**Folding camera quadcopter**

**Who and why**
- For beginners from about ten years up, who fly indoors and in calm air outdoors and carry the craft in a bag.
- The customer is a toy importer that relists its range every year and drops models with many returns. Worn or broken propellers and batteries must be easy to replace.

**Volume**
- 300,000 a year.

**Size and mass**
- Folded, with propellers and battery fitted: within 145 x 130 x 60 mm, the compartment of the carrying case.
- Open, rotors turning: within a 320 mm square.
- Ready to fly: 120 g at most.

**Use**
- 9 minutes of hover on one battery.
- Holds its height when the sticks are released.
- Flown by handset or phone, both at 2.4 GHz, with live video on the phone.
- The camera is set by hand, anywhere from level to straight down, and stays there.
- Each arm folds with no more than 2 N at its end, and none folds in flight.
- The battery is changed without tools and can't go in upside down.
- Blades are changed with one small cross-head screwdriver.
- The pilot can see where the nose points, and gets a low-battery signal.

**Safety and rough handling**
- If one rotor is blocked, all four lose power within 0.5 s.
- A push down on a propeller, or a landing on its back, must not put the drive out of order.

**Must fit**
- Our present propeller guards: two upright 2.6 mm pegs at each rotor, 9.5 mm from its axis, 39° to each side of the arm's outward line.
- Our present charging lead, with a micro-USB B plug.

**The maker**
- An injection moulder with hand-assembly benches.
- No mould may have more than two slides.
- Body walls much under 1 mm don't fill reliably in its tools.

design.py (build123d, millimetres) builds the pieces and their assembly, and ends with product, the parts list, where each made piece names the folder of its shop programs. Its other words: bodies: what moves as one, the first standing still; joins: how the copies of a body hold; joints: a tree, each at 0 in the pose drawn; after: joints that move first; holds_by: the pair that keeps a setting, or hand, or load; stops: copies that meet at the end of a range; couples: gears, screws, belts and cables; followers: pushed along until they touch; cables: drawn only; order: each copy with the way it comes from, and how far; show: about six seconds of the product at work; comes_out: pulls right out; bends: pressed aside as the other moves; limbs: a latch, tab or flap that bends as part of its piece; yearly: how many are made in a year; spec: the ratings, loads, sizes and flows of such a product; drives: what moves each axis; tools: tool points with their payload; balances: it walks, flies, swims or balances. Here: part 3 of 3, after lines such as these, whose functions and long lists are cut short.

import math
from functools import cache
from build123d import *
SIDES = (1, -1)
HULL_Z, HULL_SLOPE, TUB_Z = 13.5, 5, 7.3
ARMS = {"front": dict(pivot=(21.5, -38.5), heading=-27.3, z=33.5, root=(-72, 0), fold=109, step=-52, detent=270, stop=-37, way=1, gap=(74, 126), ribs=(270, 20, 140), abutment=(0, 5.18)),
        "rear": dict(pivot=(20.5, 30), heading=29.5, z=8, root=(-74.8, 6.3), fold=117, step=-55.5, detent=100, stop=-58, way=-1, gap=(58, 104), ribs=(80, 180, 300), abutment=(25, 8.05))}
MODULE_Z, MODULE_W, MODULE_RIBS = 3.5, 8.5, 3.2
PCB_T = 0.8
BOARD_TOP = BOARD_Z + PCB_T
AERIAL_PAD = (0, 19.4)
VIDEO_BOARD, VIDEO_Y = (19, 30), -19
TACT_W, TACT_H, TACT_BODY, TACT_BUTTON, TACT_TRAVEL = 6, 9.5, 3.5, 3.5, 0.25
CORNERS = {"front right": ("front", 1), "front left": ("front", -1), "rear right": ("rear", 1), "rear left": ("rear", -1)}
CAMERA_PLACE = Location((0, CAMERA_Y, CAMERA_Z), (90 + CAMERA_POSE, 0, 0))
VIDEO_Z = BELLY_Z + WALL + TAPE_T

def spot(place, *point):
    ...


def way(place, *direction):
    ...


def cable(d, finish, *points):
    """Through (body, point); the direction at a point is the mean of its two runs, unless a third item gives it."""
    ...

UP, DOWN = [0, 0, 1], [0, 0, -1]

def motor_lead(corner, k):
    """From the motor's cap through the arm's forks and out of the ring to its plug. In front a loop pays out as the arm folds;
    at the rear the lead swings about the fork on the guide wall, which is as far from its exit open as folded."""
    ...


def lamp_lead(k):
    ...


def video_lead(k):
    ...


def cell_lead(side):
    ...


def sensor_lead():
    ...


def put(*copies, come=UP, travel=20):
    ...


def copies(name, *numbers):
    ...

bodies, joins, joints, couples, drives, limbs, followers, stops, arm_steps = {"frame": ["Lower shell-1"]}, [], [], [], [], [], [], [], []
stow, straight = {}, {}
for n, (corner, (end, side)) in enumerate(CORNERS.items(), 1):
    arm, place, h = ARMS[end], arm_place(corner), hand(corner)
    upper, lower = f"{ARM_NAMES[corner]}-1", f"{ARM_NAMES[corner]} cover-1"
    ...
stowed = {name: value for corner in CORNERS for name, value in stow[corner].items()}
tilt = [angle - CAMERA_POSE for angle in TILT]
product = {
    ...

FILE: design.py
    # VBAT: the cell, 3.7 V, 3.2 A in hover, 7.2 A at full speed and 8.3 A in a start, through its protection board, the battery board's pads and the two contacts to the flight board.
    # Each motor: 1.7 A, 2 A at most, from VBAT through its PH plug and two leads, switched by its own low-side transistor (Q1 to Q4) over a shunt that the controller reads. There are no brakes or encoders.
    # 3 V: a regulator on the flight board, 40 mA, for the controller, motion sensor, barometer and radio, all on that board.
    # VBAT with a switched return (Q5), 0.2 A: the video board through the 3-way plug, whose third lead brings the phone's commands. It feeds the camera through its ribbon.
    # VBAT with another (Q6), 0.04 A: the blue lamp, and the two nose lamps through the 4-way plug; they flash for pairing, calibration and a low battery while the video runs.
    # The button is an input of the controller, which wakes, or turns all six transistors off and sleeps.
    # 5 V, 0.26 A: the battery's own micro-USB socket and charger, used with the battery out; it reads the cell's thermistor by the third lead and lights a lamp until the cell is full.
    "cables": [*(motor_lead(corner, k) for corner in CORNERS for k in (0, 1)), *(lamp_lead(k) for k in range(4)), *(video_lead(k) for k in range(3)), *(cell_lead(side) for side in SIDES), sensor_lead(),
               cable(0.3, "#b87a1e plastic", ("camera", spot(CAMERA_PLACE, 0, -1.2, MODULE_Z), (0, 1, 0)), ("camera", spot(CAMERA_PLACE, 0, -2, -8.6), (0, 1, 0)), ("frame", (0, -45.2, 14.7), DOWN),
                     ("frame", (0, -43.4, HULL_Z - 0.8), (0, 1, 0)), ("frame", (0, VIDEO_Y - 3.5, HULL_Z - 0.8), (0, 1, 0)), ("frame", (0, VIDEO_Y - 1.9, HULL_Z - 2.4), DOWN),
                     ("frame", (0, VIDEO_Y - 3.5, HULL_Z - 3.9), (0, -1, 0)), ("frame", (0, VIDEO_Y - 11.5, VIDEO_Z + 1.6), (0, -1, 0))),
               # the two wire aerials, a quarter wave of 31 each, whose far ends are free
               cable(0.9, "white plastic", ("frame", (6, VIDEO_Y + 14, VIDEO_Z + PCB_T + 0.45), (0, 1, 0)), ("frame", (6, -2.4, 8.4)), ("frame", (6, 1, 5.6)), ("frame", (9, 7, 3.8)), ("frame", (20, 20, 2.6))),
               cable(0.6, "white plastic", ("frame", (*AERIAL_PAD, BOARD_TOP), UP), ("frame", (1.5, 21.5, 34)), ("frame", (5.5, 23.5, 35.5)), ("frame", (8, 26.5, 36), (0, 1, 0)),
                     ("frame", (5, 29.5, 36), (-1, 0, 0)), ("frame", (-8, 29.5, 36)))],
    "order": [
        *arm_steps,
        {"group": "nose", "steps": [{"put": ["Nose grille-1"]}, put(*copies("Lamp", 1, 2), come=[0, 1, 0], travel=10)]},
        {"group": "board", "steps": [{"put": ["Flight board-1"]}, put("Switch body-1", "Switch button-1"), put(*copies("Motor socket", 1, 2, 3, 4), "Lamp socket-1", "Video socket-1"),
                                     put(*copies("Battery contact", 1, 2), come=DOWN), put("Barometer foam-1"), put("Barometer lid-1")]},
        {"group": "top", "steps": [{"put": ["Top shell-1"]}, put("Light strip-1", come=DOWN, travel=40)]},
        {"group": "belly", "steps": [{"put": ["Belly cover-1"]}, put("Foam tape-1"), put("Video board-1")]},
        {"group": "camera", "steps": [{"put": ["Camera front-1"]}, *(put(name, come=way(CAMERA_PLACE, 0, 0, -1)) for name in ("Camera module-1", "Camera back-1"))]},
        *({"group": f"pivot {n}", "steps": [{"put": [f"Camera pivot-{n}"]}, put(f"Friction ring-{n}", come=[-side, 0, 0], travel=6)]} for n, side in enumerate(SIDES, 1)),
        {"group": "bracket", "steps": [{"put": ["Camera bracket-1"]}, put("@camera", come=DOWN, travel=25), *(put(f"@pivot {n}", come=[side, 0, 0], travel=10) for n, side in enumerate(SIDES, 1))]},
        {"group": "battery", "steps": [{"put": ["Battery cover-1"]}, put("Foam tape-2"), put("Cell-1"),
                                       {"group": "charger", "steps": [{"put": ["Battery board-1"]}, put("USB socket-1", come=[0, 1, 0], travel=6)]},
                                       put("@charger"), put("Battery case-1")]},
        {"put": ["Lower shell-1"]}, put("@bracket", come=DOWN, travel=30), put("@nose"), put(*copies("Small screw", 15, 16)),
        put("@belly", come=DOWN), put(*copies("Small screw", 17, 18, 19, 20), come=DOWN, travel=10),
        put("@board", travel=30), put(*copies("Small screw", 13, 14)),
        *(put(f"@{corner} arm", travel=45) for corner in reversed(CORNERS)),
        put(*copies("Motor plug", 1, 2, 3, 4), "Lamp plug-1", "Video plug-1"),
        put("@top", travel=40), put(*copies("Body screw", 1, 2, 3, 4), come=DOWN, travel=35),
        put(*copies("Blade A", 1, 2, 3, 4), *copies("Blade B", 1, 2, 3, 4)), put(*copies("Hub cap", 1, 2, 3, 4)), put(*copies("Hub screw", 1, 2, 3, 4)),
        put("@battery", come=[0, 1, 0], travel=70)],
    "show": [{"move": {"camera tilt": tilt[1]}, "seconds": 0.7}, {"move": {"switch": TACT_TRAVEL}, "seconds": 0.3}, {"move": {"switch": 0}, "seconds": 0.2}, {"light": True, "seconds": 0.2},
             {"move": {**straight, **{f"{corner} rotor": 180 for corner in CORNERS}}, "seconds": 0.7},
             {"move": {f"{corner} rotor": 1440 for corner in CORNERS}, "seconds": 1.8, "steady": True},
             {"move": {name: value + 1440 * name.endswith("rotor") for name, value in stowed.items()}, "seconds": 0.7},
             {"move": {"camera tilt": 0, **{f"rear {side} fold": ARMS["rear"]["fold"] for side in ("left", "right")}}, "seconds": 1},
             {"move": {f"front {side} fold": ARMS["front"]["fold"] for side in ("left", "right")}, "seconds": 1}],
    "spec": {"grams": 92, "volts": 3.7, "watts": 11.5, "run_hours": 0.15},
}
